We clean solar parks and large roofs under contract. Hand washing is slow and puts people on the glass, so we need a radio-controlled, tracked solar panel cleaning robot that works wet or dry.

1. Volume is 200 a year. Works cost is at most €7,000 each, with tooling written off in the first year.
2. It cleans a strip at least 950 mm wide and travels at 18 m/min or more.
3. It drives, turns and parks on wet panels tilted up to 15 degrees.
4. It crosses 50 mm gaps and 5 mm steps between panels.
5. Mean pressure under the tracks is at most 8 kPa. No metal may touch the glass.
6. It weighs at most 60 kg without hose. It must come apart without tools, so that two people never carry more than 40 kg.
7. The body is at most 1,400 mm long and 1,350 mm wide. Whatever guides the hose may reach further.
8. Site water comes at 3 bar through a hose of 10 mm bore. Use is at most 2.5 L/min.
9. Up to 2 kg of wet hose hangs on the robot. The robot may turn any number of times and reverse without winding the hose up or driving over it.
10. It runs six hours on its own 24 V batteries, to suit our chargers.
11. It works outdoors in the wet, from −20 to 50 °C. Below freezing it only brushes dry.
12. Radio control reaches 100 m. The robot stops by itself before a panel's edge, and a stop button on it cuts all drives.
13. Cleaning tools and tracks wear out, and are changed on site with hand tools.

## Design

## What slope, glass and hose ask

I work with 48.3 kg plus 2 kg of hose: 50.3 × 9.81 = 493 N.

- **Climbing 15 degrees:** 493 × sin 15° × 0.0458 m / 2 tracks = 2.9 N·m per track.
- **Turning on the spot:** with friction of 0.6 on 672 mm of track, the moment is 0.6 × 493 × 0.672 / 4 = 50 N·m. Over 610 mm between tracks that is 82 N, or 3.7 N·m per track.
- **Hose:** 19.6 N × 1.074 m = 21 N·m at the swivel.
- **Energy:** 200 W mean × 6 h = 1.2 kWh.

## Brushing both ways within 1,350 mm

| Choice | Taken | Alternative | Why it loses |
|---|---|---|---|
| Brushes | one at each end | one in front | the robot must turn round after every row |
| Brush motor | beside the beam, with a belt | in line with the brush | identical units reach 2 × (565 + 120) = 1,370 mm; a mirrored unit would fit, but doubles the variants |
| Hose | swivelling boom | fixed tail | reversing drives over it, and turning winds it up |
| Track rollers | sprung bogies | fixed rollers | a 5 mm step lifts the frame on to a few rollers |
| Hull | welded sheet | moulded shell | 200 pieces must pay for a 0.7 m tool in one year |

Each hood takes about 150 mm of length, which leaves 1,100 mm for tracks and floating arms. The rear brush unit is the front one turned half round. Only the rubber differs: a long wiper in front, a short lip and a skirt behind.

## Tracks that follow a step

A 1632-8M belt on two 36-tooth sprockets gives 672 mm between axles: 2 × 672 + 36 × 8 = 1,632. At 70 mm wide, the mean pressure is 493 / (2 × 70 × 672) = 5.2 kPa. A V guide in the belt runs in grooves of sprockets and rollers, so the sprockets need no flanges.

Each track has two bogies. In each, one spring presses two bell cranks apart, and every crank carries two rollers in a rocking carrier. The spring gives 4.8 N/mm × 8 mm = 38 N. Through the 31 and 28.5 mm levers that is 42 N per carrier, or 334 N for all eight. The sprockets carry the rest. A crank turns 12 degrees up, which lifts its carrier 6.4 mm. With both cranks of a bogie up, a sleeve in the spring stops them at about 4 mm.

| Track drive | Torque |
|---|---|
| Needed, climbing and turning together | 6.6 N·m |
| Gearmotor | 10 rated, 20 peak |
| Oldham coupling | 13 rated, 26 peak |

At 20 N·m the belt pull is 20 / 0.0458 = 436 N, shared by two 6902 bearings. The axle is weakest at its 4 mm keyway. If only the 9.5 mm circle beside it counts, shear is 16 × 20,000 / (π × 9.5³) = 119 MPa. Stainless 303 yields near 140 in shear, so the peak leaves little margin. The keyway's notch and fatigue must be worked out before release; if they govern, the axle needs a stronger steel. Spring-applied brakes hold the robot when power is off.

## Brushes that hang, not press

A 102 × 1,100 mm roller brush hangs on two release pins, 137 mm from its axis. It floats 2 degrees down, about 5 mm, and 10 degrees up, about 24 mm. The down stop is a hexagon with an off-centre hole. Its six flats set the droop from 0 to about 12 mm as bristles wear.

The gearmotor gives 2.2 N·m at 350 rpm, which allows 2.2 / 0.051 = 43 N of bristle drag. Two 24-tooth pulleys carry it at 1:1. At the 4.5 N·m peak the belt pulls 236 N. The case slides 1 mm each way to tension it.

## Keeping the hose off the tracks

The far hood corner lies √(652² + 550²) = 853 mm from the mast. The boom's tip reaches 1,074 mm, so the hose leaves outside it at every angle. The boom is a 25 × 2 mm tube. Its weakest section is the riser hole, at about 31 MPa from the hose's weight (15.3 N·m / 493 mm³). 6061-T6 yields near 270, but own weight, jolts and the hole's notch must still be added for fatigue.

Water passes a rotary joint and the hollow mast into a tee, then through two outside hoses to the hoods. The tee hangs in a welded well open at both hull sides, so a leak runs out and not into the electronics. Eight nozzles at 0.23 L/min use 1.84 L/min. Their 300 mm fans overlap at 270 mm pitch.

## Dry bays

Two 24 V, 26 Ah packs lie aft, and four motor drivers and the control board forward. Leads pass through glands and keyed sockets. P-clips keep sensor and brush leads off the tracks. The stop button opens the contactor's coil circuit and disables the bridges. The antenna lies on the deck, outside the metal hull.

The inner edge sensors look down 86 mm ahead of the front axle and 82 mm behind the rear one. The outer ones, two on each hood, do so at 308 and 304 mm. The two sensors of a corner share a lead of four cores, which forks behind the bracket; the branch to the hood unplugs by hand. Fork and plug aren't in the model yet.

## Pieces without tooling

| Pieces | Material | Process and what it asks |
|---|---|---|
| Hull, deck, hoods | 5052-H32, 1.5 to 5 mm | laser, bend, weld; threads from pressed-in nuts in thin sheet |
| Track plates, brush lugs | 6061-T6, 6 mm | laser; fits reamed |
| Sprockets | 6061-T6 toothed bar | sawn, turned; no tooth cutting |
| Carriers, belt cases | 6061-T6 | milled; rounded inside corners |
| Spacers, cups, mast, hub | 6061-T6 | turned |
| Axles, pivots, brush stubs | stainless 303 | turned |
| Rollers, crank bushes | acetal | turned; the bushes run without grease |
| Brush beams | 6063-T6 profile | sawn, drilled |
| Tee, pipe hangers | 6061-T6 flat bar | sawn, drilled, tapped |

Gearmotors, belts, brushes, bearings, packs, sensors, rotary joint and fittings are bought.

## Assembly and service

1. Weld the hull, drill its track bosses in one jig, and coat it.
2. Fit the tee, gearmotors, lugs and sensors.
3. Build each track on its inner plate, and bolt it on as a unit.
4. Fit boards and packs, then the deck, then the swivel and boom.
5. Pin on the brush units, and connect plugs and hoses.

For a new belt, the idler is run in and the outer track plate comes off. For a new brush, the shaft's cap, the bearing arm and both cross screws come off. The deck has no hatch: reaching a fuse means lifting the swivel (four screws) and the deck (eight). I accept that for a deck with few leaks.

## Check against the brief

| Need | Verdict |
|---|---|
| 1 Cost | not costed; served by sheet, bar and bought belts, and one brush unit for both ends; parts, labour and any profile dies must be priced against €7,000 |
| 2 Strip, speed | met: 1,098 mm of bristles; 70 × 0.288 = 20 m/min |
| 3 Slope | torque met: 6.6 of 10 N·m; wet grip and parking to be tested: holding needs tan 15° = 0.27 and the edge stop 0.35, below which the tread must change |
| 4 Gaps, steps | to be tested: one carrier lifts 6.4 mm, but both of a bogie only 4, and the edge sensors see the gaps; if the frame hangs up, the spring's sleeve must be shorter |
| 5 Glass | met: 5.2 kPa mean; lowest metal 17 mm up, 10 at the last brush setting |
| 6 Mass | 48.3 kg estimated, about 34 without the brush units, which unpin and unplug by hand; to be weighed |
| 7 Size | met: 1,260 × 1,200 mm over screw heads; the outer edge sensors on both hoods make it 1,311 long |
| 8 Water | met at the nozzles' rating: 1.84 L/min |
| 9 Hose | endless turning met; the boom's tip clears the body, but reversing towards hose that lies on the glass stays open: straight behind, the robot reaches it after 1,054 − 655 = 399 mm, so a reel must take up the slack or a drive swing the boom aside, and then be tested |
| 10 Six hours | not shown: 1,248 Wh / 200 W = 6.2 h leaves 4%, and age and cold take more; mean draw to be tested, and larger packs fitted unless it is well below 200 W |
| 11 Climate | to be tested, once the closed bays' heat at 50 °C and the packs' rating at −20 °C are settled; the water line must be drained before frost |
| 12 Radio, edge, stop | stop button met; edge stop long enough downhill at a grip of 0.35, see below; range and the edge stop in spray to be tested; the antenna lies 12 mm above metal, and must move if range falls short |
| 13 Wear parts | met: belts, brushes and wiper come off with hex keys and spanners |

The edge stop is the weakest point. Downhill at 15 degrees with a grip of 0.4 and 0.05 s of delay, the robot needs 62 mm of the rear's 82. With a grip of 0.35 it needs 89 mm, and with the inner sensors alone the rear axle would overrun the edge by 7 mm. A 50 mm gap also looks like an edge until its far side is seen, which would use up 50 of the 82 mm. Each hood therefore has two edge sensors on its outer face too: 642 − 338 = 304 mm from the rear axle, they leave 304 − 82 = 222 mm to slow to a crawl, where a possible gap and a grip of 0.35 ask for 50 + 89 = 139 mm. The inner ones still make the stop, so that the brush reaches the edge: from a crawl of 5 m/min it takes 9 mm, or 50 + 9 = 59 of the 82 mm with a possible gap. The outer ones lean 8 degrees with the hood's wall, and more when the brush lifts, so the controller takes a lost echo for an edge and slows down. The robot can't be released until they are tested in spray.

design.py (build123d, millimetres) builds the pieces and their assembly, and ends with product, the parts list, where each made piece names the folder of its shop programs. Its other words: bodies: what moves as one, the first standing still; joins: how the copies of a body hold; joints: a tree, each at 0 in the pose drawn; stops: copies that meet at the end of a range; couples: gears, screws, belts and cables; rolls: how it runs on the floor; springs: their two ends; cables: drawn only; order: each copy with the way it comes from, and how far; show: about six seconds of the product at work; along: threaded on before the wire is fixed; yearly: how many are made in a year; spec: the ratings, loads, sizes and flows of such a product; drives: what moves each axis; tools: tool points with their payload. Part 1 of 4:

FILE: design.py
"""Tracked solar panel cleaning robot: a hull on two toothed tracks, a floating brush unit at each end, a swivelling hose boom.

+X is the front, -Y the right side. The rear brush unit is the front one turned half round.
"""

from contextlib import contextmanager
from math import atan2, cos, degrees, hypot, radians, sin, tan

from build123d import *


X, Y, Z = Vector(1, 0, 0), Vector(0, 1, 0), Vector(0, 0, 1)
SIDES = {"right": -1, "left": 1}
ENDS = {"front": 1, "rear": -1}
G14, G14_PITCH, G18, G18_PITCH = 13.16, 1.337, 9.73, 0.907  # ISO 228 pipe threads G1/4 and G1/8
PITCH = {3: 0.5, 4: 0.7, 5: 0.8, 6: 1, 8: 1.25, 10: 1.5}  # ISO 261 coarse
CLEAR = {3: 3.4, 4: 4.5, 5: 5.5, 6: 6.6, 8: 9}  # ISO 273 medium
CLINCH_HOLE = {3: 4.2, 4: 5.4, 5: 6.4, 6: 8.7}
STANDOFF_HOLE = {3: 4.2, 5: 7.1}
BEARINGS = {"686": (6, 13, 5), "6800": (10, 19, 5), "6901": (12, 24, 6), "6902": (15, 28, 7), "6805": (25, 37, 7)}
CHAMFER, SEAT_PRESS, SHAFT_PRESS, ACETAL_PRESS = 0.4, 0.01, 0.005, 0.07  # bearing seats are N7 in aluminium, and pressed journals k5
EDGE_BREAK = 0.3  # on the cut edges of long plates and covers, which a hand meets; short pieces are tumbled


def polar(length, angle):
    return Vector(length * cos(radians(angle)), length * sin(radians(angle)))


def frame(at, z, x=None):
    """A place whose Z points along z."""
    z = Vector(z)
    return Location(Plane(Vector(at), x_dir=x or (X if abs(z.X) < 1e-6 else Y), z_dir=z))


def plain(at, along, d, depth, **more):
    return dict(at=tuple(Vector(at)), along=tuple(Vector(along)), d=d, depth=depth, **more)


def tapped(at, along, m, depth, blind=True, pitch=None):
    """A thread of that depth; a blind hole is drilled three pitches deeper."""
    lead = pitch or PITCH[m]
    return plain(at, along, round(m - lead + 0.01, 1), depth + 3 * lead * blind, tap=m, tap_depth=depth, pitch=lead, blind=blind)


def sunk(at, along, m, depth):
    """Clearance hole and countersink for ISO 10642."""
    return plain(at, along, CLEAR[m], depth, countersink=round(2.24 * m, 2))


def reamed(at, along, d, depth, blind=False):
    return plain(at, along, round(d - 0.2, 1) if d < 13 else d - 0.5, depth + 0.5 * blind, ream=d, ream_depth=depth, blind=blind)


def ring_of(radius, count=4, start=0):
    return [polar(radius, start + 360 * k / count) for k in range(count)]


def guide_groove(above):
    """Mouth, floor and depth of the groove in a wheel that runs so far above the root of the track's guide."""
    mouth, depth = GUIDE_W + 1 - 2 * GUIDE_TAPER * above, GUIDE_H + 0.4 - above
    return mouth, mouth - 2 * GUIDE_TAPER * depth, depth


# ---------------------------------------------------------------- Tracks
AXLE_Z, DRIVE_X, WHEELBASE = 56, 334, 672
IDLER_X = DRIVE_X - WHEELBASE
TRACK_Y, TRACK_W = 305, 70
TEETH, TOOTH_PITCH = 36, 8  # HTD 8M
SPROCKET_D, GROOVE_W, GROOVE_DEPTH = 90.3, 5.2, 3.4
TOOTH_W, TOOTH_H = 4.8, 3
GUIDE_W, GUIDE_H, GUIDE_TAPER = 12, 5, 0.3  # V guide along the middle of the belt, which runs in both sprockets and in every roller
RECESS_D, WEB_W, WEB_HOLE_D, WEB_HOLE_R, WEB_HOLES = 76, 34, 16, 27, 6
PLATE_T, PLATE_H, PLATE_REAR_X, FRAME_GAP = 6, 36, -372, 74
INNER_Y, OUTER_Y = TRACK_Y - FRAME_GAP / 2, TRACK_Y + FRAME_GAP / 2
GEAR_X = -5  # middle of the running gear
FRAME_XS, FRAME_Z = [GEAR_X + k * 260 for k in (-1, 0, 1)], 54
WINDOW_H, WINDOWS = 15, [(48, 63), (133, 42), (217, 60)]  # from the middle, length
TENSION_TRAVEL, TAIL_SCREW_X = 20, IDLER_X - 23  # the screw marks the end of the collar's travel
SEAT_X, SEAT_L, SEAT_H, SEAT_W, SEAT_SCREW = IDLER_X + 36, 12, 14, 32, 10
CUP_SCREW_R, CUP_PILOT, CUP_L = 14, 20, 19

SPROCKET = dict(outer=[(SPROCKET_D, TRACK_W)], vee=guide_groove(0), chamfer=0)
RECESS = (RECESS_D, (TRACK_W - WEB_W) / 2)
DRIVE_SPROCKET = dict(SPROCKET, bore=[RECESS, (18, WEB_W), RECESS])
IDLER_SPROCKET = dict(SPROCKET, bore=[RECESS, (28 - SEAT_PRESS, 7), (24, WEB_W - 14), (28 - SEAT_PRESS, 7), RECESS])
WEB_DRILLING = [plain((p.X, p.Y, RECESS[1]), Z, WEB_HOLE_D, WEB_W) for p in ring_of(WEB_HOLE_R, WEB_HOLES, 30)]
SPROCKET_SET_SCREW = [plain((40, 0, TRACK_W / 2), -X, 6.6, 15.5, blind=True), tapped((24.5, 0, TRACK_W / 2), -X, 6, 15.5, False)]
AXLE_Y = 237.5
DRIVE_AXLE = dict(outer=[(11.97, 21.5), (14.8, 21), (15 + SHAFT_PRESS, 7), (17.97, 35.8), (14.98, 7), (14.8, 19)])  # the outer bearing slips off with its plate
AXLE_KEYS = [(4, 20, 11, 3.5), (6, 28, TRACK_Y - AXLE_Y, 5.5)]  # DIN 6885: width, length, middle, floor from the axis
SPROCKET_KEYWAY, COUPLING_KEYWAY = (6, 11.8), (4, 7.8)  # DIN 6885: width, floor from the axis
BEARING_CUP = dict(outer=[(CUP_PILOT - 0.03, 4), (35, CUP_L)], bore=[(16, 4 + CUP_L - 8), (24, 1), (28 - SEAT_PRESS, 7)])
CUP_DRILLING = [tapped((p.X, p.Y, 4), Z, 3, 7.5) for p in ring_of(CUP_SCREW_R)]
COUPLING_Y, COUPLING_D, COUPLING_HUB_L, COUPLING_DISC_L, TENON_W, TENON_H = 215, 30, 14, 16, 10, 5.8  # Oldham coupling
COUPLING_SCREW_Z = 5.5
COUPLING_THREADS = [tapped((COUPLING_D / 2, 0, COUPLING_SCREW_Z), -X, 4, COUPLING_D / 2 - COUPLING_KEYWAY[1], False)]
GEARMOTOR_D, GEARMOTOR_L, GEARMOTOR_PILOT, GEARMOTOR_SCREWS = 52, 185, 32, ring_of(21, 4, 45)
GEARMOTOR_Y, GEARMOTOR_SHAFT_L, GEARMOTOR_KEY = 203, 33, (4, 20, 22, 3.5)  # it stands back from the hull's side, to make room for the coupling
SEAL_HOUSING_L, SEAL_PILOT = 22, 34
SEAL_HOUSING = dict(outer=[(GEARMOTOR_D, SEAL_HOUSING_L), (SEAL_PILOT - 0.1, 3)], bore=[(GEARMOTOR_PILOT, 2.5), (16, 1.5), (22, 7), (COUPLING_D + 1.5, 14)])
SEAL_PORT_Z = COUPLING_Y - GEARMOTOR_Y + COUPLING_SCREW_Z  # for the key that tightens the coupling, and then plugged
SEAL_DRILLING = [*[plain((p.X, p.Y, SEAL_HOUSING_L), -Z, CLEAR[4], SEAL_HOUSING_L) for p in GEARMOTOR_SCREWS], tapped((GEARMOTOR_D / 2, 0, SEAL_PORT_Z), -X, 5, 10.5, False)]
IDLER_AXLE = dict(outer=[(14.9, 20), (15 + SHAFT_PRESS, 7), (18, 20), (15 + SHAFT_PRESS, 7), (14.9, 20)], holes=[tapped((0, 0, 0), Z, 8, 20), tapped((0, 0, FRAME_GAP), -Z, 8, 20)])
IDLER_SLEEVE = dict(outer=[(19, 19.9)], bore=[(15, 19.9)])
TENSION_COLLAR = dict(outer=[(18, 12)], bore=[(8.5, 12)])
SEAT_DRILLING = [*[plain((0, k * SEAT_SCREW, SEAT_H), -Z, CLEAR[4], SEAT_H) for k in (-1, 1)], tapped((SEAT_L / 2, 0, SEAT_H / 2), -X, 5, SEAT_L, False)]
PLATE_PRESS, SPACER_PILOT, SPACER_TIP = 0.04, (12, 3), (8.4, 4)  # a spacer is pressed through the inner plate and pilots in the hull and the outer plate
FRAME_SPACER = dict(outer=[(SPACER_PILOT[0] - 0.05, SPACER_PILOT[1]), (SPACER_PILOT[0] + PLATE_PRESS, PLATE_T), (16, FRAME_GAP), SPACER_TIP], bore=[(CLEAR[6], SPACER_PILOT[1] + PLATE_T + FRAME_GAP + SPACER_TIP[1])])
PIVOT_D, PIVOT_HEAD = 10, 2  # pressed through the inner plate
PIVOT_SHAFT = dict(outer=[(14, PIVOT_HEAD), (PIVOT_D + PLATE_PRESS, PLATE_T), (PIVOT_D - 0.12, FRAME_GAP)], holes=[tapped((0, 0, PIVOT_HEAD + PLATE_T + FRAME_GAP), -Z, 6, 15)])

# Bogies: two bell cranks with one spring between their fingers. A pin of the frame stops each crank both ways, and the bump sleeve keeps the spring from closing.
BOGIE_XS = [GEAR_X + k * 132.5 for k in (-1, 1)]
PIVOT_DX, PIVOT_Z, CRANK_T, CRANK_RANGE = 36.5, 48, 10, (-3, 12)
CRANK_EYE = Vector(-28.5, -23)
FINGER_X, FINGER_W, FINGER_TOP, SPRING_H = 13.5, 6, 44, 31
BOLT_SLOT_W, BOLT_SLOT = 4.5, (15, 41.5)  # closed, so that the spring bolt can't leave the finger
STOP_PIN_AT, STOP_PIN_D, STOP_PIN_PLAY = Vector(-18, -4), 8, 0.3  # from the crank's pivot
STOP_PIN_ROOT, STOP_PIN_TIP = (7.5, PLATE_T), (5, PLATE_T - 0.5)  # the root is pressed through the inner plate and takes the bending; the tip only rests in the outer one
STOP_PIN = dict(outer=[(STOP_PIN_ROOT[0] + 0.03, STOP_PIN_ROOT[1]), (STOP_PIN_D, FRAME_GAP - 0.2), STOP_PIN_TIP])
CRANK_DRILLING = [reamed((0, 0, CRANK_T), -Z, 12, CRANK_T), reamed((CRANK_EYE.X, CRANK_EYE.Y, CRANK_T), -Z, 6.03, CRANK_T)]
CRANK_BUSH = dict(outer=[(12.08, 4.8), (15, 31.7)], bore=[(PIVOT_D, 36.5)])
FINGER_GAP = 2 * (PIVOT_DX - FINGER_X - FINGER_W)
SPRING_WIRE, SPRING_D, SPRING_COILS, SPRING_L, SPRING_PRELOAD = 1.4, 10, 11, FINGER_GAP - 4, 8
BUMP_SLEEVE_D, BUMP_SLEEVE_WALL, BUMP_SLEEVE_L = 6, 0.8, 22
BOGIE_NUT_GAP = 4  # the nut only keeps a bogie together until it is on its frame
CARRIER_L, CARRIER_W, CARRIER_H, CARRIER_Z, CARRIER_NOSE, CARRIER_FLOOR, CARRIER_ROCK = 90, 60, 15, 17, 7, 2, 10
ROLLER_D, ROLLER_W, ROLLER_DX = 18, 36, 30
ROLLER_Z = AXLE_Z - SPROCKET_D / 2 + TOOTH_H + ROLLER_D / 2
CARRIER_PIN_Z = PIVOT_Z + CRANK_EYE.Y
ROLLER_SHIM = (8, 0.5)  # between each inner ring and the carrier
ROLLER_WINDOW, CRANK_POCKET = (ROLLER_D + 4, ROLLER_W + 2 * ROLLER_SHIM[1] + 0.2, 3.2), (2 * ROLLER_DX, CRANK_T + 0.4)
ROLLER_SEAT = [(13 - ACETAL_PRESS, 5), (11.5, 1)]
ROAD_ROLLER = dict(outer=[(ROLLER_D, ROLLER_W)], vee=guide_groove(TOOTH_H), bore=[*ROLLER_SEAT, (9, ROLLER_W - 12), *ROLLER_SEAT[::-1]])
ROLLER_SPACER = dict(outer=[(8, ROLLER_W - 10)], bore=[(6.2, ROLLER_W - 10)], chamfer=0)  # between the inner rings
CARRIER_PINS = [(-ROLLER_DX, ROLLER_Z - CARRIER_Z), (0, CARRIER_PIN_Z - CARRIER_Z), (ROLLER_DX, ROLLER_Z - CARRIER_Z)]
LOCK_SCREW_Y = 22.5
CARRIER_DRILLING = [*[reamed((x, -CARRIER_W / 2, z), Y, 6, 56, True) for x, z in CARRIER_PINS],
                    *[plain((x, CARRIER_W / 2, z), -Y, 2.5, 4) for x, z in CARRIER_PINS],  # to knock the dowels out
                    *[tapped((x, LOCK_SCREW_Y, CARRIER_H), -Z, 3, CARRIER_H, False) for x, _ in CARRIER_PINS]]
PIVOT_XS = [x + k * PIVOT_DX for x in BOGIE_XS for k in (-1, 1)]
PLATE_DRILLING = [reamed((DRIVE_X, AXLE_Z, PLATE_T), -Z, CUP_PILOT, PLATE_T),
                  *[plain((DRIVE_X + p.X, AXLE_Z + p.Y, PLATE_T), -Z, CLEAR[3], PLATE_T) for p in ring_of(CUP_SCREW_R)],
                  *[tapped((SEAT_X, AXLE_Z + k * SEAT_SCREW, PLATE_T), -Z, 4, PLATE_T, False) for k in (-1, 1)],
                  tapped((TAIL_SCREW_X, AXLE_Z, PLATE_T), -Z, 4, PLATE_T, False)]
STOP_PIN_XS, STOP_PIN_Z = [x + k * (PIVOT_DX - STOP_PIN_AT.X) for x in BOGIE_XS for k in (-1, 1)], PIVOT_Z + STOP_PIN_AT.Y
INNER_PLATE_DRILLING = PLATE_DRILLING + [reamed((x, z, PLATE_T), -Z, d, PLATE_T) for xs, z, d in ((FRAME_XS, FRAME_Z, SPACER_PILOT[0]), (PIVOT_XS, PIVOT_Z, PIVOT_D), (STOP_PIN_XS, STOP_PIN_Z, STOP_PIN_ROOT[0])) for x in xs]

# ---------------------------------------------------------------- Hull and deck
HULL_X, HULL_Y, HULL_Z, HULL_TOP, HULL_T, SIDE_T, HULL_BEND = 350, 230, 25, 140, 3, 5, 4
BULGE_X, BULGE_TOP = 364, 74  # the ends stand out round the gearmotors
BAY_Y, FLOOR_Z, RIM_Z = HULL_Y - SIDE_T, HULL_Z + HULL_T, HULL_TOP + HULL_T
HULL_GAP = INNER_Y - PLATE_T - HULL_Y
SPACER_ROOT = (12, 4)
HULL_SPACER = dict(outer=[(SPACER_ROOT[0] - 0.1, SPACER_ROOT[1]), (20, HULL_GAP)])  # welded into the hull's side, and then drilled blind in one jig
HULL_SPACER_DRILLING = [tapped((0, 0, SPACER_ROOT[1] + HULL_GAP), -Z, 6, 25), plain((0, 0, SPACER_ROOT[1] + HULL_GAP), -Z, SPACER_PILOT[0] + 0.2, SPACER_PILOT[1] + 0.5, blind=True)]
HORN_X, HORN_Z, HORN_TOP, HORN_SCREWS = 424, 84, 100, [(407, 92), (417, 92)]
LUG_SCREWS = [(295, 98), (330, 98)]
SIDE_SPACERS = [(x, FRAME_Z) for x in FRAME_XS] + [(k * x, z) for k in (-1, 1) for x, z in LUG_SCREWS]
PORT_Z, GLAND_YS, SOCKET_Y, VENT_Y = 115, (-84, -37), 116, 163
SWITCH_Y, CHARGE_Y = -25, -70  # main switch and charging socket in the rear wall
TAB_X, TAB_W, TAB_TOP, TAB_REACH, TAB_LEG, TAB_T = -254, 32, 132, 90, 32, 4
TAB_SCREWS = [(TAB_X + k * 8, TAB_TOP - 23) for k in (-1, 1)]
NOTCH_SCREWS = [(264, z) for z in (121, 134)]  # spare fixing points, in the deck's front notches and at the corners of the end walls
CORNER_SCREWS = [(k * 212, z) for k in (-1, 1) for z in (103, 124)]
SIDE_DRILLING = [tapped((k * x, z, SIDE_T), -Z, 4, SIDE_T, False) for k in (-1, 1) for x, z in HORN_SCREWS]
SIDE_DRILLING += [tapped((x, z, SIDE_T), -Z, 4, SIDE_T, False) for x, z in TAB_SCREWS + NOTCH_SCREWS]
MAST_X, BRIDGE_W = 20, 90

# No water enters the bays: the tee hangs in a welded well under the mast, which is open at both sides of the hull, and the hoses run outside
WELL_W, WELL_Z, WELL_PORT = 80, 105, (74, 24, 4)
HAND_HOLE, HAND_HOLE_Y = (60, 110, 12), 135  # in the bridge, over each mouth of the tee; they also drain it
TEE, TEE_BORE_Z, TEE_SOCKET = (25, 150, 22), -15, (16, 12)  # a bar under the bridge, its top at z = 0; the mast plugs into its socket
TEE_SCREWS = [(k * 8.5, k * 68) for k in (-1, 1)]
TEE_DRILLING = [*[dict(tapped((0, k * TEE[1] / 2, TEE_BORE_Z), -k * Y, G18, 9, pitch=G18_PITCH), depth=TEE[1] / 2 + 1) for k in (-1, 1)],
                dict(reamed((0, 0, 0), -Z, *TEE_SOCKET, True), depth=TEE_SOCKET[1], countersink=TEE_SOCKET[0] + 2), *[tapped((x, y, 0), -Z, 4, 8.5) for x, y in TEE_SCREWS]]
CONNECTOR_THREAD, CONNECTOR_L = 6, 20
MAST_WINDOW = (52, 36, 5)  # in the bridge, for the mast's nipple and the heads of its screws
HOSE_Z, HOSE_GUIDE, HOSE_GUIDE_XS = 120, (20, 2, 15), (150, 312)
HOSE_Y = HULL_Y + HOSE_GUIDE[0] / 2
BULKHEAD_WINDOW, BULKHEAD_PITCH, BULKHEAD_WINDOW_Z = (110, 58, 12), 140, 67  # for the cables, under the well

BAY_X, BAY_OPENING_Y = 334, 203
DECK_Z, DECK_T, DECK_X, DECK_Y, DECK_LIP = 148, 2, 353, 225, 13
WING_L, WING_SLOPE, WING_X, NOTCH_X, NOTCH_W = 56, 18, 345, 254, 36
DECK_SCREWS = [(j * NOTCH_X, k * 185) for j in (-1, 1) for k in (-1, 1)]
GASKET_T, GASKET_W = 4.5, 8  # soft closed-cell foam (25 kPa at a quarter), pressed to 3 at the screws and to 3.3 where the deck gives most
RIB_T, RIB_H, RIB_FRAME, RIB_FRAME_XS = 3, 20, (259, 330), (-192.5, 199.5)  # a frame of ribs is stitch-welded under the deck over each bay
GRIP_Y, GRIP_PITCH, GRIP_SEAT = 208, 92, 5.5
GRIP_SCREWS = [(j * GRIP_PITCH / 2, k * GRIP_Y) for j in (-1, 1) for k in (-1, 1)]  # through handle and deck into the hull
STOP_AT = (-41, -88)  # far enough aft for the corners of its nut to pass the rim
GAUGE_AT, ANTENNA_AT, CLIP_AT = (-230, -92), (-85, 0), (-143, 0)
ANTENNA_H, CLIP_T = 12, 12
CLIP_DRILLING = [tapped((0, 0, CLIP_T / 2), Y, 3, ANTENNA_H - 4, False)]
BATTERY, BATTERY_X, BATTERY_Y, BATTERY_EAR = (220, 150, 80), -182, 90, 123
BATTERY_STUDS = [(BATTERY_X + j * BATTERY_EAR, k * BATTERY_Y) for k in (-1, 1) for j in (-1, 1)]
TRAY, TRAY_X = (220, 330, 2), 185
TRAY_Z = FLOOR_Z + TRAY[2]
TRAY_STUDS = [(TRAY_X + j * 100, k * 155) for j in (-1, 1) for k in (-1, 1)]

# Boards, their plugs and the switchgear
BOARD_T, BOARD_Z = 1.6, FLOOR_Z + 10
DRIVER_BOARD, DRIVER_HOLES = (76, 56), [(j * 33, k * 23) for j in (-1, 1) for k in (-1, 1)]
DRIVER_PLUGS = {"supply": (-32, 0), "motor": (32, 0), "signal": (-18, -22.5)}
DRIVER_ATS = {"rear brush": (246, -111), "right track": (246, -37), "left track": (246, 37), "front brush": (246, 111)}
CONTROL_BOARD, CONTROL_AT = (100, 150), (133, 62)
CONTROL_HOLES = [(j * 45, k * 70) for j in (-1, 1) for k in (-1, 1)]
CONTROL_PLUGS = {"supply": (28, -66), "contactor": (-8, -66), "receiver": (-28, -66), "stop": (-41, -52), "gauge": (-41, -37), "drive rail": (-41, -18),
                 **{f"sensor {k + 1}": (-41, 4 + 16 * k) for k in range(4)}, **{name: (41, -54 + 19 * k) for k, name in enumerate(DRIVER_ATS)},
                 "right feedback": (41, 26), "left feedback": (41, 48)}
# JST sockets. Only those with the same pin-out share a series and a pin count, so no lead fits where it would do harm
CONTROL_SERIES = {**dict.fromkeys(CONTROL_PLUGS, "XH"), "supply": "VH", "contactor": "PH", "gauge": "PH", "drive rail": "PH"}
PLUG_TOP = {series: BOARD_Z + BOARD_T + height for series, height in (("PH", 6), ("XH", 7), ("VH", 11), ("XT30", 10))}
CONTACTOR, FUSE_BLOCK, RECEIVER, DIODE = (32, 32, 38), (40, 86, 28), (38, 30, 16), (26, 20, 14)
CONTACTOR_AT, FUSE_BLOCK_AT, RECEIVER_AT, DIODE_AT = (108, -62), (168, -85), (108, -120), (128, -151)
CONTACTOR_EAR, FUSE_BLOCK_EAR, RECEIVER_EAR, DIODE_EAR = (25, 0), (0, 52), (27, 0), (20, 0)
GEAR_STUDS = [(at[0] + k * ear[0], at[1] + k * ear[1]) for at, ear in ((CONTACTOR_AT, CONTACTOR_EAR), (FUSE_BLOCK_AT, FUSE_BLOCK_EAR), (RECEIVER_AT, RECEIVER_EAR), (DIODE_AT, DIODE_EAR)) for k in (-1, 1)]
BOARD_POSTS = [(at[0] + x, at[1] + y) for at in DRIVER_ATS.values() for x, y in DRIVER_HOLES] + [(CONTROL_AT[0] + x, CONTROL_AT[1] + y) for x, y in CONTROL_HOLES]

# Edge sensors
BRACKET_T, BRACKET_Z, BRACKET_X, BRACKET_NECK_X, BRACKET_NOSE_X, BRACKET_Y, BRACKET_FLARE = 2, 114, 396, 422, 444, 352, (302, 318)
BRACKET_WEB, BRACKET_POST = 15.5, (400, 421)  # its back flange passes over the lug, and a post of the lug is welded under its top
SENSOR, SENSOR_Y, SENSOR_Z, SENSOR_SCREW = (34, 30, 20), 328, 97, 8
LEAD_D, LEAD_CLIP_Y, LEAD_CLIP_Z = 3.5, 290, 99  # a clip on the back flange keeps the sensor's lead off the track
LEAD_CLIP_W, LEAD_CLIP_T, LEAD_CLIP_REACH = 10, 1, 9
LEAD_CLIP_R = LEAD_D / 2 + LEAD_CLIP_T
OUTER_CLIP_X, OUTER_CLIP_Z = 425, 104  # a clip on the outer flange holds the branch that goes on to the hood's sensor

# ---------------------------------------------------------------- Brush units
# Their own axes start in the brush's axis: U runs up the arm to the hull, V square to it, upward, and the third is Y.
BRUSH_X, BRUSH_D, BRUSH_L, ARM_TILT = 547, 102, 1100, 16
BRUSH_Z = BRUSH_D / 2
ARM = frame((0, 0, 0), Y, Vector(-cos(radians(ARM_TILT)), 0, sin(radians(ARM_TILT))))
BRUSH_AT = Pos(BRUSH_X, 0, BRUSH_Z)
CORE_D, CORE_BORE, BRISTLE_ROWS, CROSS_SCREW_Y = 44, 25, 24, 530
BEAM_U, BEAM_W, BEAM_H, BEAM_Y, BEAM_PORT = 71, 15, 30, 560, 7.5
BEAM_IN, BEAM_OUT = BEAM_U - BEAM_W / 2, BEAM_U + BEAM_W / 2
SHORT_LIP, LONG_LIP, LIP_ROOT = 32, 58, 2
LIP_TIP, LIP_BEND = 12, 37  # the long lip reaches 1.7 past the glass, which bends its tip back
HOOD_SCREW_YS = [-500 + 200 * k for k in range(6)]
HANDLE_PITCH, HANDLE_H = 110, 38
FLOAT_AT, FLOAT_STOP, FLOAT = Vector(135, -21), Vector(110, -4), (-2, 10)
# The stop is a hexagon with its hole off centre. Its six flats let the brush down 0, 2, 5, 8, 11 or 12 under the tracks
CAM_FLATS, CAM_T, CAM_HOLE = 12, 6, polar(1.4, 195)
CAM_DRILLING = [plain(CAM_HOLE + Z * CAM_T, -Z, CLEAR[5], CAM_T)]
TONGUE_T, TONGUE_BEND, TONGUE_FOOT, TONGUE_SCREW = 5, 6.5, 30, 19
LUG_T, LUG_Y = PLATE_T, INNER_Y - PLATE_T
TONGUE_YS = [-(LUG_Y - 1 - TONGUE_T), LUG_Y - 1]  # the faces from which the feet point to the right
FOOT_SCREWS = [(k * BEAM_PORT, y - TONGUE_SCREW) for y in TONGUE_YS for k in (-1, 1)]
TONGUE_DRILLING = [reamed((FLOAT_AT.X, FLOAT_AT.Y, 0), -Z, 10, TONGUE_T), tapped((FLOAT_STOP.X, FLOAT_STOP.Y, 0), -Z, 5, TONGUE_T, False),
                   *[plain((BEAM_OUT + TONGUE_T, k * BEAM_PORT, -TONGUE_SCREW), -X, CLEAR[5], TONGUE_T) for k in (-1, 1)]]
PIN_AT = (BRUSH_AT * ARM * Pos(FLOAT_AT)).position
LUG_DRILLING = [reamed((PIN_AT.X, PIN_AT.Z, LUG_T), -Z, 10, LUG_T)]
PIN_HEAD, PIN_PLAY, COTTER_WIRE = 8, 0.3, 2  # a spring cotter keeps the pin in
PIN_Y, COTTER_Y = LUG_Y - 1 - TONGUE_T - PIN_PLAY - PIN_HEAD, LUG_Y + LUG_T + PIN_PLAY + COTTER_WIRE / 2
RELEASE_PIN = dict(outer=[(20, PIN_HEAD), (9.95, 18)], knurl=True, chamfer=1)
PIN_DRILLING = [plain((RELEASE_PIN["outer"][1][0] / 2, 0, COTTER_Y - PIN_Y), -X, COTTER_WIRE + 0.5, 10)]
ARM_T, ARM_R, BLOCK_T, BLOCK_U = 5, 22, 8, 33
BLOCK_SEAT = (BEARINGS["6901"][1] - SEAT_PRESS, BEARINGS["6901"][2])
ARM_DRILLING = [sunk((u, k * BEAM_PORT, 0), Z, 5, ARM_T) for u in (BLOCK_U, BEAM_U) for k in (-1, 1)]
BLOCK_DRILLING = [tapped((BLOCK_U, k * BEAM_PORT, 0), Z, 5, BLOCK_T, False) for k in (-1, 1)]
STUB_Y, STUB_PLUG = 512, (CORE_BORE - 0.1, 38)
STUB_DRILLING = [tapped((STUB_PLUG[0] / 2, 0, CROSS_SCREW_Y - STUB_Y), -X, 6, STUB_PLUG[0], False)]
IDLE_STUB = dict(outer=[STUB_PLUG, (15, 4), (11.98, 5.8)], holes=[tapped((0, 0, 47.8), -Z, 5, 14)])
DRIVE_STUB = dict(outer=[STUB_PLUG, (14, 17), (9.98, 24.5)])
STUB_KEY = (3, 14, 64, 3.2)  # DIN 6885
BRUSH_CAP = dict(outer=[(15, 5.5), (24, 2.5)], bore=[(5.5, 8)])
CAP_DRILLING = [sunk((0, 0, 8), -Z, 5, 8)]
MOTOR_U, CASE_R, CASE_WALL, CASE_DEPTH, CASE_FACE = 115, 27, 5, 33, 3
PULLEY_TEETH, PULLEY_D, PULLEY_W, PULLEY_GAP, BELT_W = 24, 37.05, 18, 2, 15  # HTD 5M
CASE_SCREWS = [(u, k * (CASE_R - CASE_WALL / 2)) for u, k in ((56, -1), (82, 1), (101, -1), (101, 1))]  # clear of brush, beam and motor
CASE_SHIFT = 1  # the case slides so far each way with the brush's bearing, to tension the belt
CASE_DOWEL, CASE_DOWELS = (3, 8), [(u, CASE_R - CASE_WALL / 2) for u in (5, 110)]  # pressed into the drive plate, they guide the case and hold the brush's height
CASE_GUIDE = (CASE_DOWEL[0] + 2 * CASE_SHIFT + 0.5, CASE_DOWEL[0] + 0.06, 4)  # a slot in the rim for each: length, width, depth
STUB_SLOT_W = 16
PULLEY_CUP_L, PULLEY_CUP_SCREWS = 8, ring_of(12)
PULLEY_CUP = dict(outer=[(30, PULLEY_CUP_L), (9.97, CASE_FACE)], bore=[(19.03, 5), (16, 1.5), (0, PULLEY_CUP_L + CASE_FACE - 6.5)])  # its bearing is bonded in
PULLEY_CUP_DRILLING = [tapped((p.X, p.Y, PULLEY_CUP_L), -Z, 3, PULLEY_CUP_L, False) for p in PULLEY_CUP_SCREWS]
CASE_RIM_DRILLING = [*[tapped((u, v, 0), Z, 3, 8.5) for u, v in CASE_SCREWS], plain((0, -CASE_R, 6), Y, 3, CASE_WALL + 0.2)]  # the last is a drain
CASE_FACE_DRILLING = [hole for u in (0, MOTOR_U) for hole in (reamed((u, 0, CASE_DEPTH), -Z, 10, CASE_FACE), *[sunk((u + p.X, p.Y, CASE_DEPTH), -Z, 3, CASE_FACE) for p in PULLEY_CUP_SCREWS])]
CASE_PLUG_US = (24, MOTOR_U - 24)  # threads for a puller that draws the case off the stub; black screws close them
CASE_FACE_DRILLING += [tapped((u, 0, CASE_DEPTH), -Z, 4, CASE_FACE, False) for u in CASE_PLUG_US]
BRUSH_MOTOR_D, BRUSH_MOTOR_L, BRUSH_MOTOR_PILOT, BRUSH_MOTOR_SCREWS = 42, 120, 22, ring_of(17.5, 4, 45)
COVER_R, COVER_T, COVER_YS, COVER_SCREW_U = 29, 1.5, (420, 568), 92
COVER_RELIEF_U, COVER_RELIEF_Y = 77, 540
END_PLATE_Y, END_PLATE_T = 422, 6
COVER_SCREW_YS = (END_PLATE_Y + END_PLATE_T / 2, BEAM_Y + ARM_T / 2)
BRUSH_LEAD_D, BRUSH_LEAD_V = 5, 20  # the motor's lead is clipped along the beam, off the track and out of the edge sensor's view, and arches over the tongue
BRUSH_LEAD_CLIPS = {-1: 160, 1: 330}  # where it lies below and above a clip's screw
DRIVE_PLATE_DRILLING = [reamed((MOTOR_U, 0, ARM_T), -Z, BRUSH_MOTOR_PILOT, ARM_T), *[sunk((MOTOR_U + p.X, p.Y, ARM_T), -Z, 4, ARM_T) for p in BRUSH_MOTOR_SCREWS],
                        *[sunk((BEAM_U, k * BEAM_PORT, ARM_T), -Z, 5, ARM_T) for k in (-1, 1)], *[reamed((u, v, ARM_T), -Z, CASE_DOWEL[0] - 0.02, ARM_T) for u, v in CASE_DOWELS],
                        *[tapped((COVER_SCREW_U, k * COVER_R, ARM_T / 2), -k * Y, 3, 6) for k in (-1, 1)]]
END_PLATE_DRILLING = [tapped((MOTOR_U, 0, END_PLATE_T), -Z, 12, END_PLATE_T, False, 1.5), tapped((BEAM_OUT, 0, END_PLATE_T / 2), X, 4, 12),
                      *[tapped((COVER_SCREW_U, k * COVER_R, END_PLATE_T / 2), -k * Y, 3, 6) for k in (-1, 1)]]
BEAM_DRILLING = [*[plain((BEAM_OUT, v, y), -X, CLEAR[5], BEAM_W) for v, y in [(0, y) for y in HOOD_SCREW_YS] + FOOT_SCREWS],
                 *[tapped((BEAM_OUT, 0, k * HANDLE_PITCH / 2), -X, 5, BEAM_W, False) for k in (-1, 1)], plain((BEAM_OUT, 0, COVER_SCREW_YS[0]), -X, CLEAR[4], BEAM_W),
                 *[tapped((BEAM_OUT, 0, y), -X, 4, 8.5) for y in BRUSH_LEAD_CLIPS.values()],
                 *[tapped((BEAM_U, j * BEAM_PORT, k * BEAM_Y), -k * Z, 5, 18) for j in (-1, 1) for k in (-1, 1)]]

# Hood: flange, top, shoulder and outer wall as lengths and headings of its outer face
HOOD_T, HOOD_FACES = 1.5, [(65.5, 90 - ARM_TILT), (92, 3), (42, -50), (40, -82)]
HOOD_LINE = [polar(BEAM_IN, 180 - ARM_TILT) + polar(-BEAM_H / 2, 90 - ARM_TILT)]
for face in HOOD_FACES:
    HOOD_LINE.append(HOOD_LINE[-1] + polar(*face))
HOOD_TOP, HOOD_WALL = [frame((HOOD_LINE[k].X, 0, HOOD_LINE[k].Y), (-polar(1, HOOD_FACES[k][1]).Y, 0, polar(1, HOOD_FACES[k][1]).X),
                             Vector(polar(1, HOOD_FACES[k][1]).X, 0, polar(1, HOOD_FACES[k][1]).Y)) for k in (1, 3)]
SLOT, SLOT_S, SLOT_YS = (28, 120, 10), 48, [k * (108 + 163 * n) for k in (-1, 1) for n in range(3)]
STRIP_S, STRIP_W, STRIP_T, SPARE_HOLE_S, SKIRT_T, SKIRT_H = 32, 16, 2, 9, 1.5, 62
HANGER_S, HANGER_SPAN, HANGER_YS, HANGER_W = 70, (63, 89), (-354, 0, 354), 12
OUTER_SENSOR_S, OUTER_SENSOR_Y = 11, HANGER_YS[2] + LEAD_CLIP_REACH  # edge sensors on the outer wall, in line with the lead clips under the outer hangers' screws
MANIFOLD_Y, MANIFOLD_W, MANIFOLD_S, MANIFOLD_H, MANIFOLD_SCREWS = 187, 35, (19, 90), 14, [(s, k * 12) for s in (27, 71) for k in (-1, 1)]
PIPE_S, PIPE_D, PIPE_WALL, PIPE_Y, NOZZLE_YS, NOZZLE_AIM = 81, 10, 2, 430, (-405, -135, 135, 405), 19  # spray pipe
PIPE_THREAD, PIPE_CAP_GRIP, PIPE_DIMPLE_Y, PIPE_DIMPLE = (1, 12), 8, 12, 0.3  # M10x1 and its length; a set screw in the dimple gives the nozzles their aim
NOZZLE_ORIFICE = 0.5  # 0.23 L/min at 3 bar, and twice the strainer's mesh
PIPE_H = -HOOD_T - MANIFOLD_H / 2
NOZZLE_WAY = Vector(sin(radians(NOZZLE_AIM)), 0, -cos(radians(NOZZLE_AIM)))
STUB_TUBE_D, STUB_TUBE_WALL, STUB_TUBE_IN, STUB_TUBE_LEGS, STUB_TUBE_R, STUB_TUBE_BEND = 8, 1, 12, (36, 16), 24, 35
UNION_D, UNION_L, UNION_GRIP, HOSE_D = 13, 32, 15, 8
PIPE_DRILLING = [plain((-PIPE_D / 2, MANIFOLD_Y, 0), X, 5, 3.4), plain((PIPE_D / 2, MANIFOLD_Y + PIPE_DIMPLE_Y, 0), -X, 3, PIPE_DIMPLE, blind=True),
                 *[tapped(NOZZLE_WAY * (PIPE_D / 2) + Y * y, -NOZZLE_WAY, 5, 3.4, False) for y in NOZZLE_YS]]
HANGER_DRILLING = [plain((PIPE_S, HANGER_W / 2, 0), -Y, PIPE_D + 0.2, HANGER_W), tapped((HANGER_S, 0, MANIFOLD_H / 2), -Z, 4, MANIFOLD_H, False)]
MANIFOLD_DRILLING = [plain((PIPE_S, MANIFOLD_W / 2, 0), -Y, PIPE_D + 0.1, MANIFOLD_W), plain((MANIFOLD_S[0], 0, 0), X, 6, PIPE_S - MANIFOLD_S[0] - 2, blind=True),
                     plain((MANIFOLD_S[0], 0, 0), X, STUB_TUBE_D + 0.1, STUB_TUBE_IN, blind=True), *[tapped((s, y, MANIFOLD_H / 2), -Z, 4, MANIFOLD_H, False) for s, y in MANIFOLD_SCREWS],
                     tapped((MANIFOLD_S[1], PIPE_DIMPLE_Y, 0), -X, 3, 4.3, False)]
HOOD_DRILLING = [plain((ARM * Pos(BEAM_IN, HOOD_FACES[0][0] - BEAM_H / 2 - 8.7, MANIFOLD_Y)).position, -Plane(ARM).x_dir, STUB_TUBE_D + 2, HOOD_T)]

# ---------------------------------------------------------------- Boom
FOOT, FOOT_SCREWS_AT = (64, 120, 6), [(j * 20, k * 47) for j in (-1, 1) for k in (-1, 1)]
FOOT_HOLE = 7  # ISO 273 coarse, so that the nipple and not the screws sets the foot
NIPPLE_D, NIPPLE_TIP, NIPPLE_GROOVE, NIPPLE_RING = TEE_SOCKET[0] - 0.1, 2, (12.8, 2.65), (12.5, 2)  # the O-ring is squeezed 20% and fills 74% of its groove
MAST_Z, MAST_FLANGE_Z, MAST_L = HULL_TOP - 9, 18, 73.2
MAST_SCREWS = [(j * 20, k * 12) for j in (-1, 1) for k in (-1, 1)]  # their heads lie beside the tee
MAST = dict(outer=[(NIPPLE_D, NIPPLE_TIP), NIPPLE_GROOVE, (NIPPLE_D, 8.35), (19.9, 5), (60, 9), (28, 2), (24.98, 7), (24.8, 30), (24.98, 7.2)], bore=[(8, MAST_L)],
            holes=[tapped((0, 0, MAST_L), -Z, G14, 11, pitch=G14_PITCH)])
MAST_DRILLING = [tapped((x, y, MAST_FLANGE_Z), Z, 5, 9, False) for x, y in MAST_SCREWS]
HUB_Z, HUB_D, BOOM_Z, BOOM_D, BOOM_WALL, BOOM_L, HUB_SEAT_R = 159, 62, 188, 25, 2, 1005, 28
HUB = dict(outer=[(HUB_D, 49)], bore=[(37 - SEAT_PRESS, 8), (30, 30), (37 - SEAT_PRESS, 8), (53, 3)], chamfer=1.5)
HUB_DRILLING = [tapped((-HUB_SEAT_R, 0, BOOM_Z - HUB_Z), X, 10, 13.5, False)]
HUB_SLEEVE = dict(outer=[(28.5, 30)], bore=[(25.5, 30)])  # between the inner rings
HUB_CAP = dict(outer=[(28, 1.5), (51, 2)], bore=[(13.5, 3.5)])
BOOM_BORE, HUB_SEAT_D = BOOM_D - 2 * BOOM_WALL, BOOM_D + 0.5
SPIGOT_FLANGE, SPIGOT_D, SPIGOT_L = 3, BOOM_BORE - 0.25, 55
BOOM_SPIGOT = dict(outer=[(BOOM_D, SPIGOT_FLANGE), (SPIGOT_D, SPIGOT_L)], bore=[(10.5, SPIGOT_FLANGE + SPIGOT_L)])
BOOM_X = MAST_X - HUB_SEAT_R - SPIGOT_FLANGE
BOOM_SCREW_S, RISER_S, FEED_Z, FEED_D, FEED_WALL = 45, 265, 223, 12, 1.5  # along the boom from its root
SPIGOT_DRILLING = [tapped((-SPIGOT_D / 2, 0, SPIGOT_FLANGE + BOOM_SCREW_S), X, 4, 5.6, False)]
PLUG_L, PLUG_PORT, PLUG_SCREW, TAIL_IN, PIPE_IN = 44, 20, 7, 14, 9  # the water runs in a pipe of its own, from the hose tail to the plug under the riser
BOOM_PLUG = dict(outer=[(BOOM_BORE - 0.2, PLUG_L)], holes=[plain((0, 0, PLUG_L), -Z, 8, PLUG_L - PLUG_PORT + 4, blind=True), tapped((0, 0, PLUG_L), -Z, PIPE_D, PIPE_IN + 2, pitch=PIPE_THREAD[0])])
PLUG_DRILLING = [tapped((BOOM_PLUG["outer"][0][0] / 2, 0, PLUG_PORT), -X, G18, 10, False, G18_PITCH), tapped((-BOOM_PLUG["outer"][0][0] / 2, 0, PLUG_SCREW), X, 4, 8)]
PLUG_S = RISER_S - PLUG_PORT
BOOM_PIPE_S, BOOM_PIPE_L = PLUG_S + PLUG_L - PIPE_IN, BOOM_L - TAIL_IN - PLUG_S - PLUG_L + 2 * PIPE_IN
TAIL_OUT, TAIL_BORE, STRAINER_L = 38, 7, 25
HOSE_TAIL = dict(outer=[(BOOM_BORE - 0.2, TAIL_IN), (BOOM_D, 3), (10, 12), (11, 4), (10, 4), (11, 4), (10, 4), (11, 4), (10, 3)], bore=[(TAIL_BORE, TAIL_IN + TAIL_OUT)],
                 holes=[tapped((0, 0, 0), Z, PIPE_D, PIPE_IN + 2, pitch=PIPE_THREAD[0])])
BOOM_DRILLING = [*[plain((-BOOM_D / 2, 0, s), X, CLEAR[4], 4) for s in (BOOM_SCREW_S, PLUG_S + PLUG_SCREW)], plain((BOOM_D / 2, 0, RISER_S), -X, 10.2, 5)]
ROTARY_Z, ROTARY_D, ROTARY_TOP, ROTARY_BOSS = 207.7, 38, 234, (18, 1)
STEM_THREAD, STEM_COLLAR, STEM_KEY = 12.5, (20, 1.5), 6  # the stem's passage is a hexagon socket, which a 6 mm key reaches up the mast's bore
PORT_R, PORT_THREAD, PORT_HEX = ROTARY_D / 2 + ROTARY_BOSS[1], 7, (19, 15)
ROTARY_THREADS = [tapped((-PORT_R, 0, FEED_Z - ROTARY_Z), X, G14, PORT_THREAD + 2, False, G14_PITCH)]
FEED_XS = (BOOM_X - RISER_S + 5, MAST_X - PORT_R - 3)


# ================================================================ Sketches and features that many pieces share
def outline(points):
    """A face through corners (x, y), or (x, y, radius) where they are rounded."""
    corners, runs = [Vector(p[0], p[1]) for p in points], []
    for k, p in enumerate(points):
        at, radius = corners[k], p[2] if len(p) > 2 else 0
        back, on = (corners[k - 1] - at).normalized(), (corners[(k + 1) % len(points)] - at).normalized()
        half = radians(back.get_angle(on)) / 2
        reach = radius / tan(half)
        runs.append((at + back * reach, at + (back + on).normalized() * (radius / sin(half) - radius), at + on * reach) if radius else (at,))
    edges = []
    for run, following in zip(runs, runs[1:] + runs[:1]):
        if len(run) == 3:
            edges.append(Edge.make_three_point_arc(*run))
        if (run[-1] - following[0]).length > 1e-6:
            edges.append(Edge.make_line(run[-1], following[0]))
    face = Face(Wire(edges))
    return face if face.normal_at().Z > 0 else -face


def beside(line, t):
    """The open line that runs t to the right of this one."""
    rights = [Vector((b - a).Y, -(b - a).X).normalized() for a, b in zip(line, line[1:])]
    return [p + (a + b) * (t / (1 + a.dot(b))) for p, a, b in zip(line, rights[:1] + rights, rights + rights[-1:])]


def strip(line, t, radius):
    """Section of a bent sheet: the metal lies to the right of the line, and radius is inside each bend."""
    line = [Vector(*p) for p in line]
    lefts = [None, *[(b - a).cross(c - b).Z > 0 for a, b, c in zip(line, line[1:], line[2:])], None]
    one = [(p.X, p.Y, 0 if left is None else radius + t * (not left)) for p, left in zip(line, lefts)]
    other = [(p.X, p.Y, 0 if left is None else radius + t * left) for p, left in zip(beside(line, t), lefts)]
    return outline(one + other[::-1])


def flange(start, end, t, drop, angle=90):
    """Bends a flange down along the sheet's outer corner from start to end, with the sheet on its left; the flat ends where the bend begins."""
    start, end = Vector(start), Vector(end)
    along = (end - start).normalized()
    section = strip([(-2 * t * tan(radians(angle / 2)) - 1, 0), (0, 0), polar(drop, -angle)], t, t)
    extrude(Plane(start, x_dir=along.cross(Z), z_dir=-along) * section, amount=(end - start).length, dir=along)


def contour(steps, chamfer, inside=False):
    """(radius, z) along the steps (diameter, length) of a shaft or bore. Corners that stand out are chamfered; low steps are ramps."""
    sign, z, points = -1 if inside else 1, 0, []
    radii = [step[0] / 2 for step in steps]
    grooves = [not inside and 0 < k < len(steps) - 1 and max(radii[:k]) > r < max(radii[k + 1:]) for k, r in enumerate(radii)]
    for k, (d, length) in enumerate(steps):
        cuts = []
        for other in (k - 1, k + 1):
            if not d or grooves[k]:
                cuts.append((0, 0))
            elif not 0 <= other < len(steps):
                cuts.append((chamfer, chamfer))
            else:
                beyond = max(radii[:other] if other < k else radii[other + 1:]) if grooves[other] else radii[other]
                rise = sign * (radii[k] - beyond)
                cuts.append((0, 0) if rise <= 0 else (rise, 0.5) if rise < 2 * chamfer else (chamfer, chamfer))
        (r0, z0), (r1, z1) = cuts
        points += [(d / 2 - sign * r0, z), (d / 2, z + z0), (d / 2, z + length - z1), (d / 2 - sign * r1, z + length)]
        z += length
    points = [(round(r, 4), round(z, 4)) for r, z in points]
    return [p for k, p in enumerate(points) if k == 0 or p != points[k - 1]]


def length_of(turned):
    return sum(step[1] for step in turned["outer"])


def half_section(turned):
    """Half the section of a turned piece, which stands on z = 0."""
    bore = contour(turned.get("bore", [(0, length_of(turned))]), CHAMFER, True)
    return Plane.XZ * outline(contour(turned["outer"], turned.get("chamfer", CHAMFER)) + bore[::-1])


def drill(holes):
    """Cuts holes with their threads, countersinks and drill points."""
    for hole in holes:
        r, depth = hole["d"] / 2, hole["depth"]
        wide, deep = hole.get("tap", hole.get("ream", hole["d"])) / 2, hole.get("tap_depth", hole.get("ream_depth", depth))
        mouth = hole.get("countersink", 2 * wide) / 2
        points = [(0, -0.5), (mouth, -0.5), *([(mouth, 0), (wide, mouth - wide)] if mouth > wide else []), (wide, deep)]
        points += [(r, deep), (r, depth)] if depth > deep else [(r, depth)] if r < wide and hole["blind"] else []
        points.append((0, depth + 0.6 * r * hole.get("blind", False)))
        place = frame(hole["at"], hole["along"]) if abs(hole["along"][1]) < 1e-6 or abs(hole["along"][0]) < 1e-6 else Location(Plane(hole["at"], z_dir=hole["along"]))
        add(Solid.revolve(Plane.XZ * outline(points), 360, Axis.Z).moved(place), mode=Mode.SUBTRACT)

def cut_keyway(width, length, middle, floor):
    extrude(Plane((floor, 0, middle), x_dir=Z, z_dir=X) * slot(length, width), amount=width, mode=Mode.SUBTRACT)


def cut_vee(turned):
    """The groove for the track's guide, round the middle of a wheel."""
    (mouth, floor, depth), (d, length) = turned["vee"], turned["outer"][0]
    flank = [(d / 2 + 1, mouth / 2 + GUIDE_TAPER), (d / 2 - depth, floor / 2)]
    revolve(Plane.XZ * outline([(r, length / 2 - z) for r, z in flank] + [(r, length / 2 + z) for r, z in flank[::-1]]), Axis.Z, mode=Mode.SUBTRACT)


def broach(width, floor, length):
    block((0, -width / 2, 0), (floor, width / 2, length), Mode.SUBTRACT)


def slot(length, width):
    return outline([(j * length / 2, k * width / 2, width / 2) for j, k in ((1, 1), (-1, 1), (-1, -1), (1, -1))])


def circles(places, d):
    """Cuts round holes in the open sketch."""
    with Locations(*[tuple(p)[:2] for p in places]):
        Circle(d / 2, mode=Mode.SUBTRACT)


def rod(d, start, end, mode=Mode.ADD):
    start, end = Vector(start), Vector(end)
    add(Solid.make_cylinder(d / 2, (end - start).length, Plane(start, z_dir=end - start)), mode=mode)


def block(low, high, mode=Mode.ADD):
    add(Solid.make_box(*(Vector(high) - Vector(low)), Plane(low)), mode=mode)


def hexagon(flats, z0, z1, place=Plane.XY):
    extrude(place.offset(z0) * outline([tuple(p)[:2] for p in ring_of(flats / 3 ** 0.5, 6)]), amount=z1 - z0)


def make_turned(turned, drilling=()):
    with BuildPart() as piece:
        revolve(half_section(turned), Axis.Z)
        drill([*turned.get("holes", []), *drilling])
    return piece.part


# ================================================================ Track units
def make_plate(holes, drilling):
    """holes: (xs, z, diameter) of each row that is cut with the outline."""
    with BuildPart() as piece:
        with BuildSketch():
            nose = DRIVE_X + PLATE_H / 2
            with Locations(((nose + PLATE_REAR_X) / 2, AXLE_Z)):
                SlotOverall(nose - PLATE_REAR_X, PLATE_H)
            for offset, length in WINDOWS:
                with Locations((GEAR_X - offset, AXLE_Z), (GEAR_X + offset, AXLE_Z)):
                    SlotOverall(length, WINDOW_H, mode=Mode.SUBTRACT)
            with Locations((IDLER_X, AXLE_Z)):
                SlotCenterToCenter(TENSION_TRAVEL, 8.5, mode=Mode.SUBTRACT)
            for xs, z, d in holes:
                circles([(x, z) for x in xs], d)
        extrude(amount=PLATE_T)
        drill(drilling)
    return piece.part


def make_side_plate():
    return make_plate([(FRAME_XS, FRAME_Z, SPACER_TIP[0] + 0.2), (PIVOT_XS, PIVOT_Z, CLEAR[6]), (STOP_PIN_XS, STOP_PIN_Z, STOP_PIN_TIP[0] + 0.3)], PLATE_DRILLING)


def make_inner_plate():
    return make_plate([], INNER_PLATE_DRILLING)


def sprocket_section():
    """Toothed bar stock, HTD 8M."""
    with BuildSketch() as section:
        Circle(SPROCKET_D / 2)
        with PolarLocations(SPROCKET_D / 2, TEETH):
            SlotOverall(2 * GROOVE_DEPTH, GROOVE_W, mode=Mode.SUBTRACT)
    return section.sketch


def make_sprocket(turned, keyed):
    with BuildPart() as piece:
        extrude(sprocket_section(), amount=TRACK_W)
        revolve(half_section(dict(turned, outer=[(SPROCKET_D + 2, TRACK_W)])), Axis.Z, mode=Mode.INTERSECT)
        cut_vee(turned)
        drill(WEB_DRILLING)
        if keyed:
            broach(*SPROCKET_KEYWAY, TRACK_W)
            drill(SPROCKET_SET_SCREW)
    return piece.part


def make_drive_sprocket():
    return make_sprocket(DRIVE_SPROCKET, True)


def make_idler_sprocket():
    return make_sprocket(IDLER_SPROCKET, False)


def make_drive_axle():
    with BuildPart() as piece:
        revolve(half_section(DRIVE_AXLE), Axis.Z)
        for key in AXLE_KEYS:
            cut_keyway(*key)
    return piece.part


def make_coupling_hub():
    length = COUPLING_HUB_L + TENON_H
    with BuildPart() as piece:
        revolve(half_section(dict(outer=[(COUPLING_D, length)], bore=[(12, length)])), Axis.Z)
        for y in (TENON_W / 2, -TENON_W / 2 - COUPLING_D):
            block((-COUPLING_D, y, COUPLING_HUB_L), (COUPLING_D, y + COUPLING_D, length), Mode.SUBTRACT)
        broach(*COUPLING_KEYWAY, length)
        drill(COUPLING_THREADS)
    return piece.part


def make_coupling_disc():
    """Its middle is the origin; the slot below runs along X, the one above along Y."""
    half, width, floor = COUPLING_DISC_L / 2 - 0.1, TENON_W / 2 + 0.02, COUPLING_DISC_L / 2 - TENON_H - 0.2
    with BuildPart() as piece:
        rod(COUPLING_D, (0, 0, -half), (0, 0, half))
        rod(17, (0, 0, -half), (0, 0, half), Mode.SUBTRACT)
        block((-COUPLING_D, -width, -half), (COUPLING_D, width, -floor), Mode.SUBTRACT)
        block((-width, -COUPLING_D, floor), (width, COUPLING_D, half), Mode.SUBTRACT)
    return piece.part


def make_bearing_cup():
    return make_turned(BEARING_CUP, CUP_DRILLING)


def make_seal_housing():
    return make_turned(SEAL_HOUSING, SEAL_DRILLING)


def make_idler_axle():
    return make_turned(IDLER_AXLE)


def make_idler_sleeve():
    return make_turned(IDLER_SLEEVE)


def make_tension_collar():
    return make_turned(TENSION_COLLAR)


def make_jack_seat():
    with BuildPart() as piece:
        Box(SEAT_L, SEAT_W, SEAT_H, align=(Align.CENTER, Align.CENTER, Align.MIN))
        drill(SEAT_DRILLING)
    return piece.part


def make_frame_spacer():
    return make_turned(FRAME_SPACER)


def make_hull_spacer():
    return make_turned(HULL_SPACER, HULL_SPACER_DRILLING)


def make_pivot_shaft():
    return make_turned(PIVOT_SHAFT)


def make_stop_pin():
    return make_turned(STOP_PIN)


def make_crank_bush():
    return make_turned(CRANK_BUSH)


def make_bogie_crank():
    """The heels under the eye meet the carrier's floor at the ends of its rocking; the ends of the curved slot meet the stop pin."""
    floor, heel = CARRIER_PIN_Z - CARRIER_Z - CARRIER_FLOOR, 9
    drop = (floor - heel * sin(radians(CARRIER_ROCK))) / cos(radians(CARRIER_ROCK))
    x, y, _ = CRANK_EYE
    radius, at, play = STOP_PIN_AT.length, degrees(atan2(STOP_PIN_AT.Y, STOP_PIN_AT.X)) % 360, degrees(STOP_PIN_PLAY / STOP_PIN_AT.length)
    with BuildPart() as piece:
        with BuildSketch():
            add(outline([(x - heel, y - drop), (x, y - floor + 0.4), (x + heel, y - drop), (x + heel, y + 1, 3), (-6, -10.5, 6), (7, -10, 8), (FINGER_X + FINGER_W, 7, 8),
                         (FINGER_X + FINGER_W, FINGER_TOP, 1), (FINGER_X, FINGER_TOP, 1), (FINGER_X, 12, 3), (-5, 10.5, 10), (-25, 3.5, 10), (x - heel, y + 4, 4)]))
            SlotArc(Edge.make_circle(radius, Plane.XY, at + CRANK_RANGE[0] + play, at + CRANK_RANGE[1] - play), STOP_PIN_D + 2 * STOP_PIN_PLAY, mode=Mode.SUBTRACT)
        extrude(amount=CRANK_T)
        bolt_slot = Plane((FINGER_X - 1, sum(BOLT_SLOT) / 2, CRANK_T / 2), x_dir=Y, z_dir=X) * slot(BOLT_SLOT[1] - BOLT_SLOT[0], BOLT_SLOT_W)
        extrude(bolt_slot, amount=FINGER_W + 2, mode=Mode.SUBTRACT)
        drill(CRANK_DRILLING)
    return piece.part


def carrier_section():
    half = CARRIER_L / 2
    return [(-half + CARRIER_NOSE, 0), (half - CARRIER_NOSE, 0), (half, CARRIER_NOSE), (half, CARRIER_H), (-half, CARRIER_H), (-half, CARRIER_NOSE)]


def make_roller_carrier():
    with BuildPart() as piece:
        extrude(Plane.XZ * outline(carrier_section()), amount=CARRIER_W / 2, both=True)
        with BuildSketch():
            with Locations((-ROLLER_DX, 0), (ROLLER_DX, 0)):
                RectangleRounded(*ROLLER_WINDOW)
        extrude(amount=CARRIER_H, mode=Mode.SUBTRACT)
        with BuildSketch(Plane.XY.offset(CARRIER_FLOOR)):
            Rectangle(*CRANK_POCKET)
        extrude(amount=CARRIER_H, mode=Mode.SUBTRACT)
        drill(CARRIER_DRILLING)
    return piece.part


def make_road_roller():
    with BuildPart() as piece:
        revolve(half_section(ROAD_ROLLER), Axis.Z)
        cut_vee(ROAD_ROLLER)
    return piece.part


def make_roller_spacer():
    return make_turned(ROLLER_SPACER)


def make_tube(d, wall, length):
    with BuildPart() as piece:
        with BuildSketch():
            Circle(d / 2)
            Circle(d / 2 - wall, mode=Mode.SUBTRACT)
        extrude(amount=length)
    return piece.part


def make_bogie_spring():
    return make_tube(SPRING_D, SPRING_WIRE, SPRING_L)


def make_bump_sleeve():
    return make_tube(BUMP_SLEEVE_D, BUMP_SLEEVE_WALL, BUMP_SLEEVE_L)


def make_track():
    # The tread has the lower run's thickness all round
    land, half = SPROCKET_D / 2, TOOTH_W / 2
    teeth = [(polar(land, 360 / TEETH * k - 90) + X * (WHEELBASE / 2), 360 / TEETH * k - 90) for k in range(TEETH // 2 + 1)]
    teeth += [(Vector(WHEELBASE / 2 - TOOTH_PITCH * k, land), 90) for k in range(1, WHEELBASE // TOOTH_PITCH)]
    teeth += [(-at, angle + 180) for at, angle in teeth]
    flanks = [at - polar(depth, angle) + polar(across, angle + 90) for at, angle in teeth for depth, across in ((0, -half), (TOOTH_H, -half / 2), (TOOTH_H, half / 2), (0, half))]
    band = Face(slot(WHEELBASE + 2 * AXLE_Z, 2 * AXLE_Z).outer_wire(), [Wire.make_polygon(flanks)])
    flank = [(land + 1, GUIDE_W / 2 + GUIDE_TAPER), (land - GUIDE_H, GUIDE_W / 2 - GUIDE_TAPER * GUIDE_H)]
    guide = Plane.YZ * outline(flank + [(r, -z) for r, z in flank[::-1]])
    with BuildPart() as piece:
        extrude(band, amount=TRACK_W / 2, both=True, clean=False)
        sweep(guide, slot(WHEELBASE + 2 * land, 2 * land).outer_wire(), is_frenet=False)
    return piece.part


def make_track_gearmotor():
    """Gearhead, motor, brake and encoder, from the mounting face back."""
    with BuildPart() as piece:
        revolve(half_section(dict(outer=[(44, 16), (48, 24), (GEARMOTOR_D - 1, GEARMOTOR_L - 104), (GEARMOTOR_D, 64), (GEARMOTOR_PILOT - 0.05, 2)], bore=[(0, GEARMOTOR_L - 20), (12.1, 22)])).moved(Pos(0, 0, -GEARMOTOR_L)), Axis.Z)
        drill(GEARMOTOR_THREADS)
    return piece.part


GEARMOTOR_THREADS = [tapped(p, -Z, 4, 11) for p in GEARMOTOR_SCREWS]


def make_gearmotor_shaft(d, length, key, loose_key=False):
    """The output shaft, which starts 20 inside the gearhead, with its key or its keyway."""
    width, long, middle, floor = key
    with BuildPart() as piece:
        revolve(half_section(dict(outer=[(d, length + 19.9)])).moved(Pos(0, 0, -19.9)), Axis.Z)
        if loose_key:
            cut_keyway(*key)
        else:
            extrude(Plane((floor, 0, middle), x_dir=Z, z_dir=X) * slot(long, width - 0.02), amount=width)
    return piece.part


def make_track_gearmotor_shaft():
    return make_gearmotor_shaft(11.97, GEARMOTOR_SHAFT_L, GEARMOTOR_KEY, True)


def make_key(width, length):
    with BuildPart() as piece:
        extrude(slot(length - 0.04, width - 0.02), amount=width)
    return piece.part
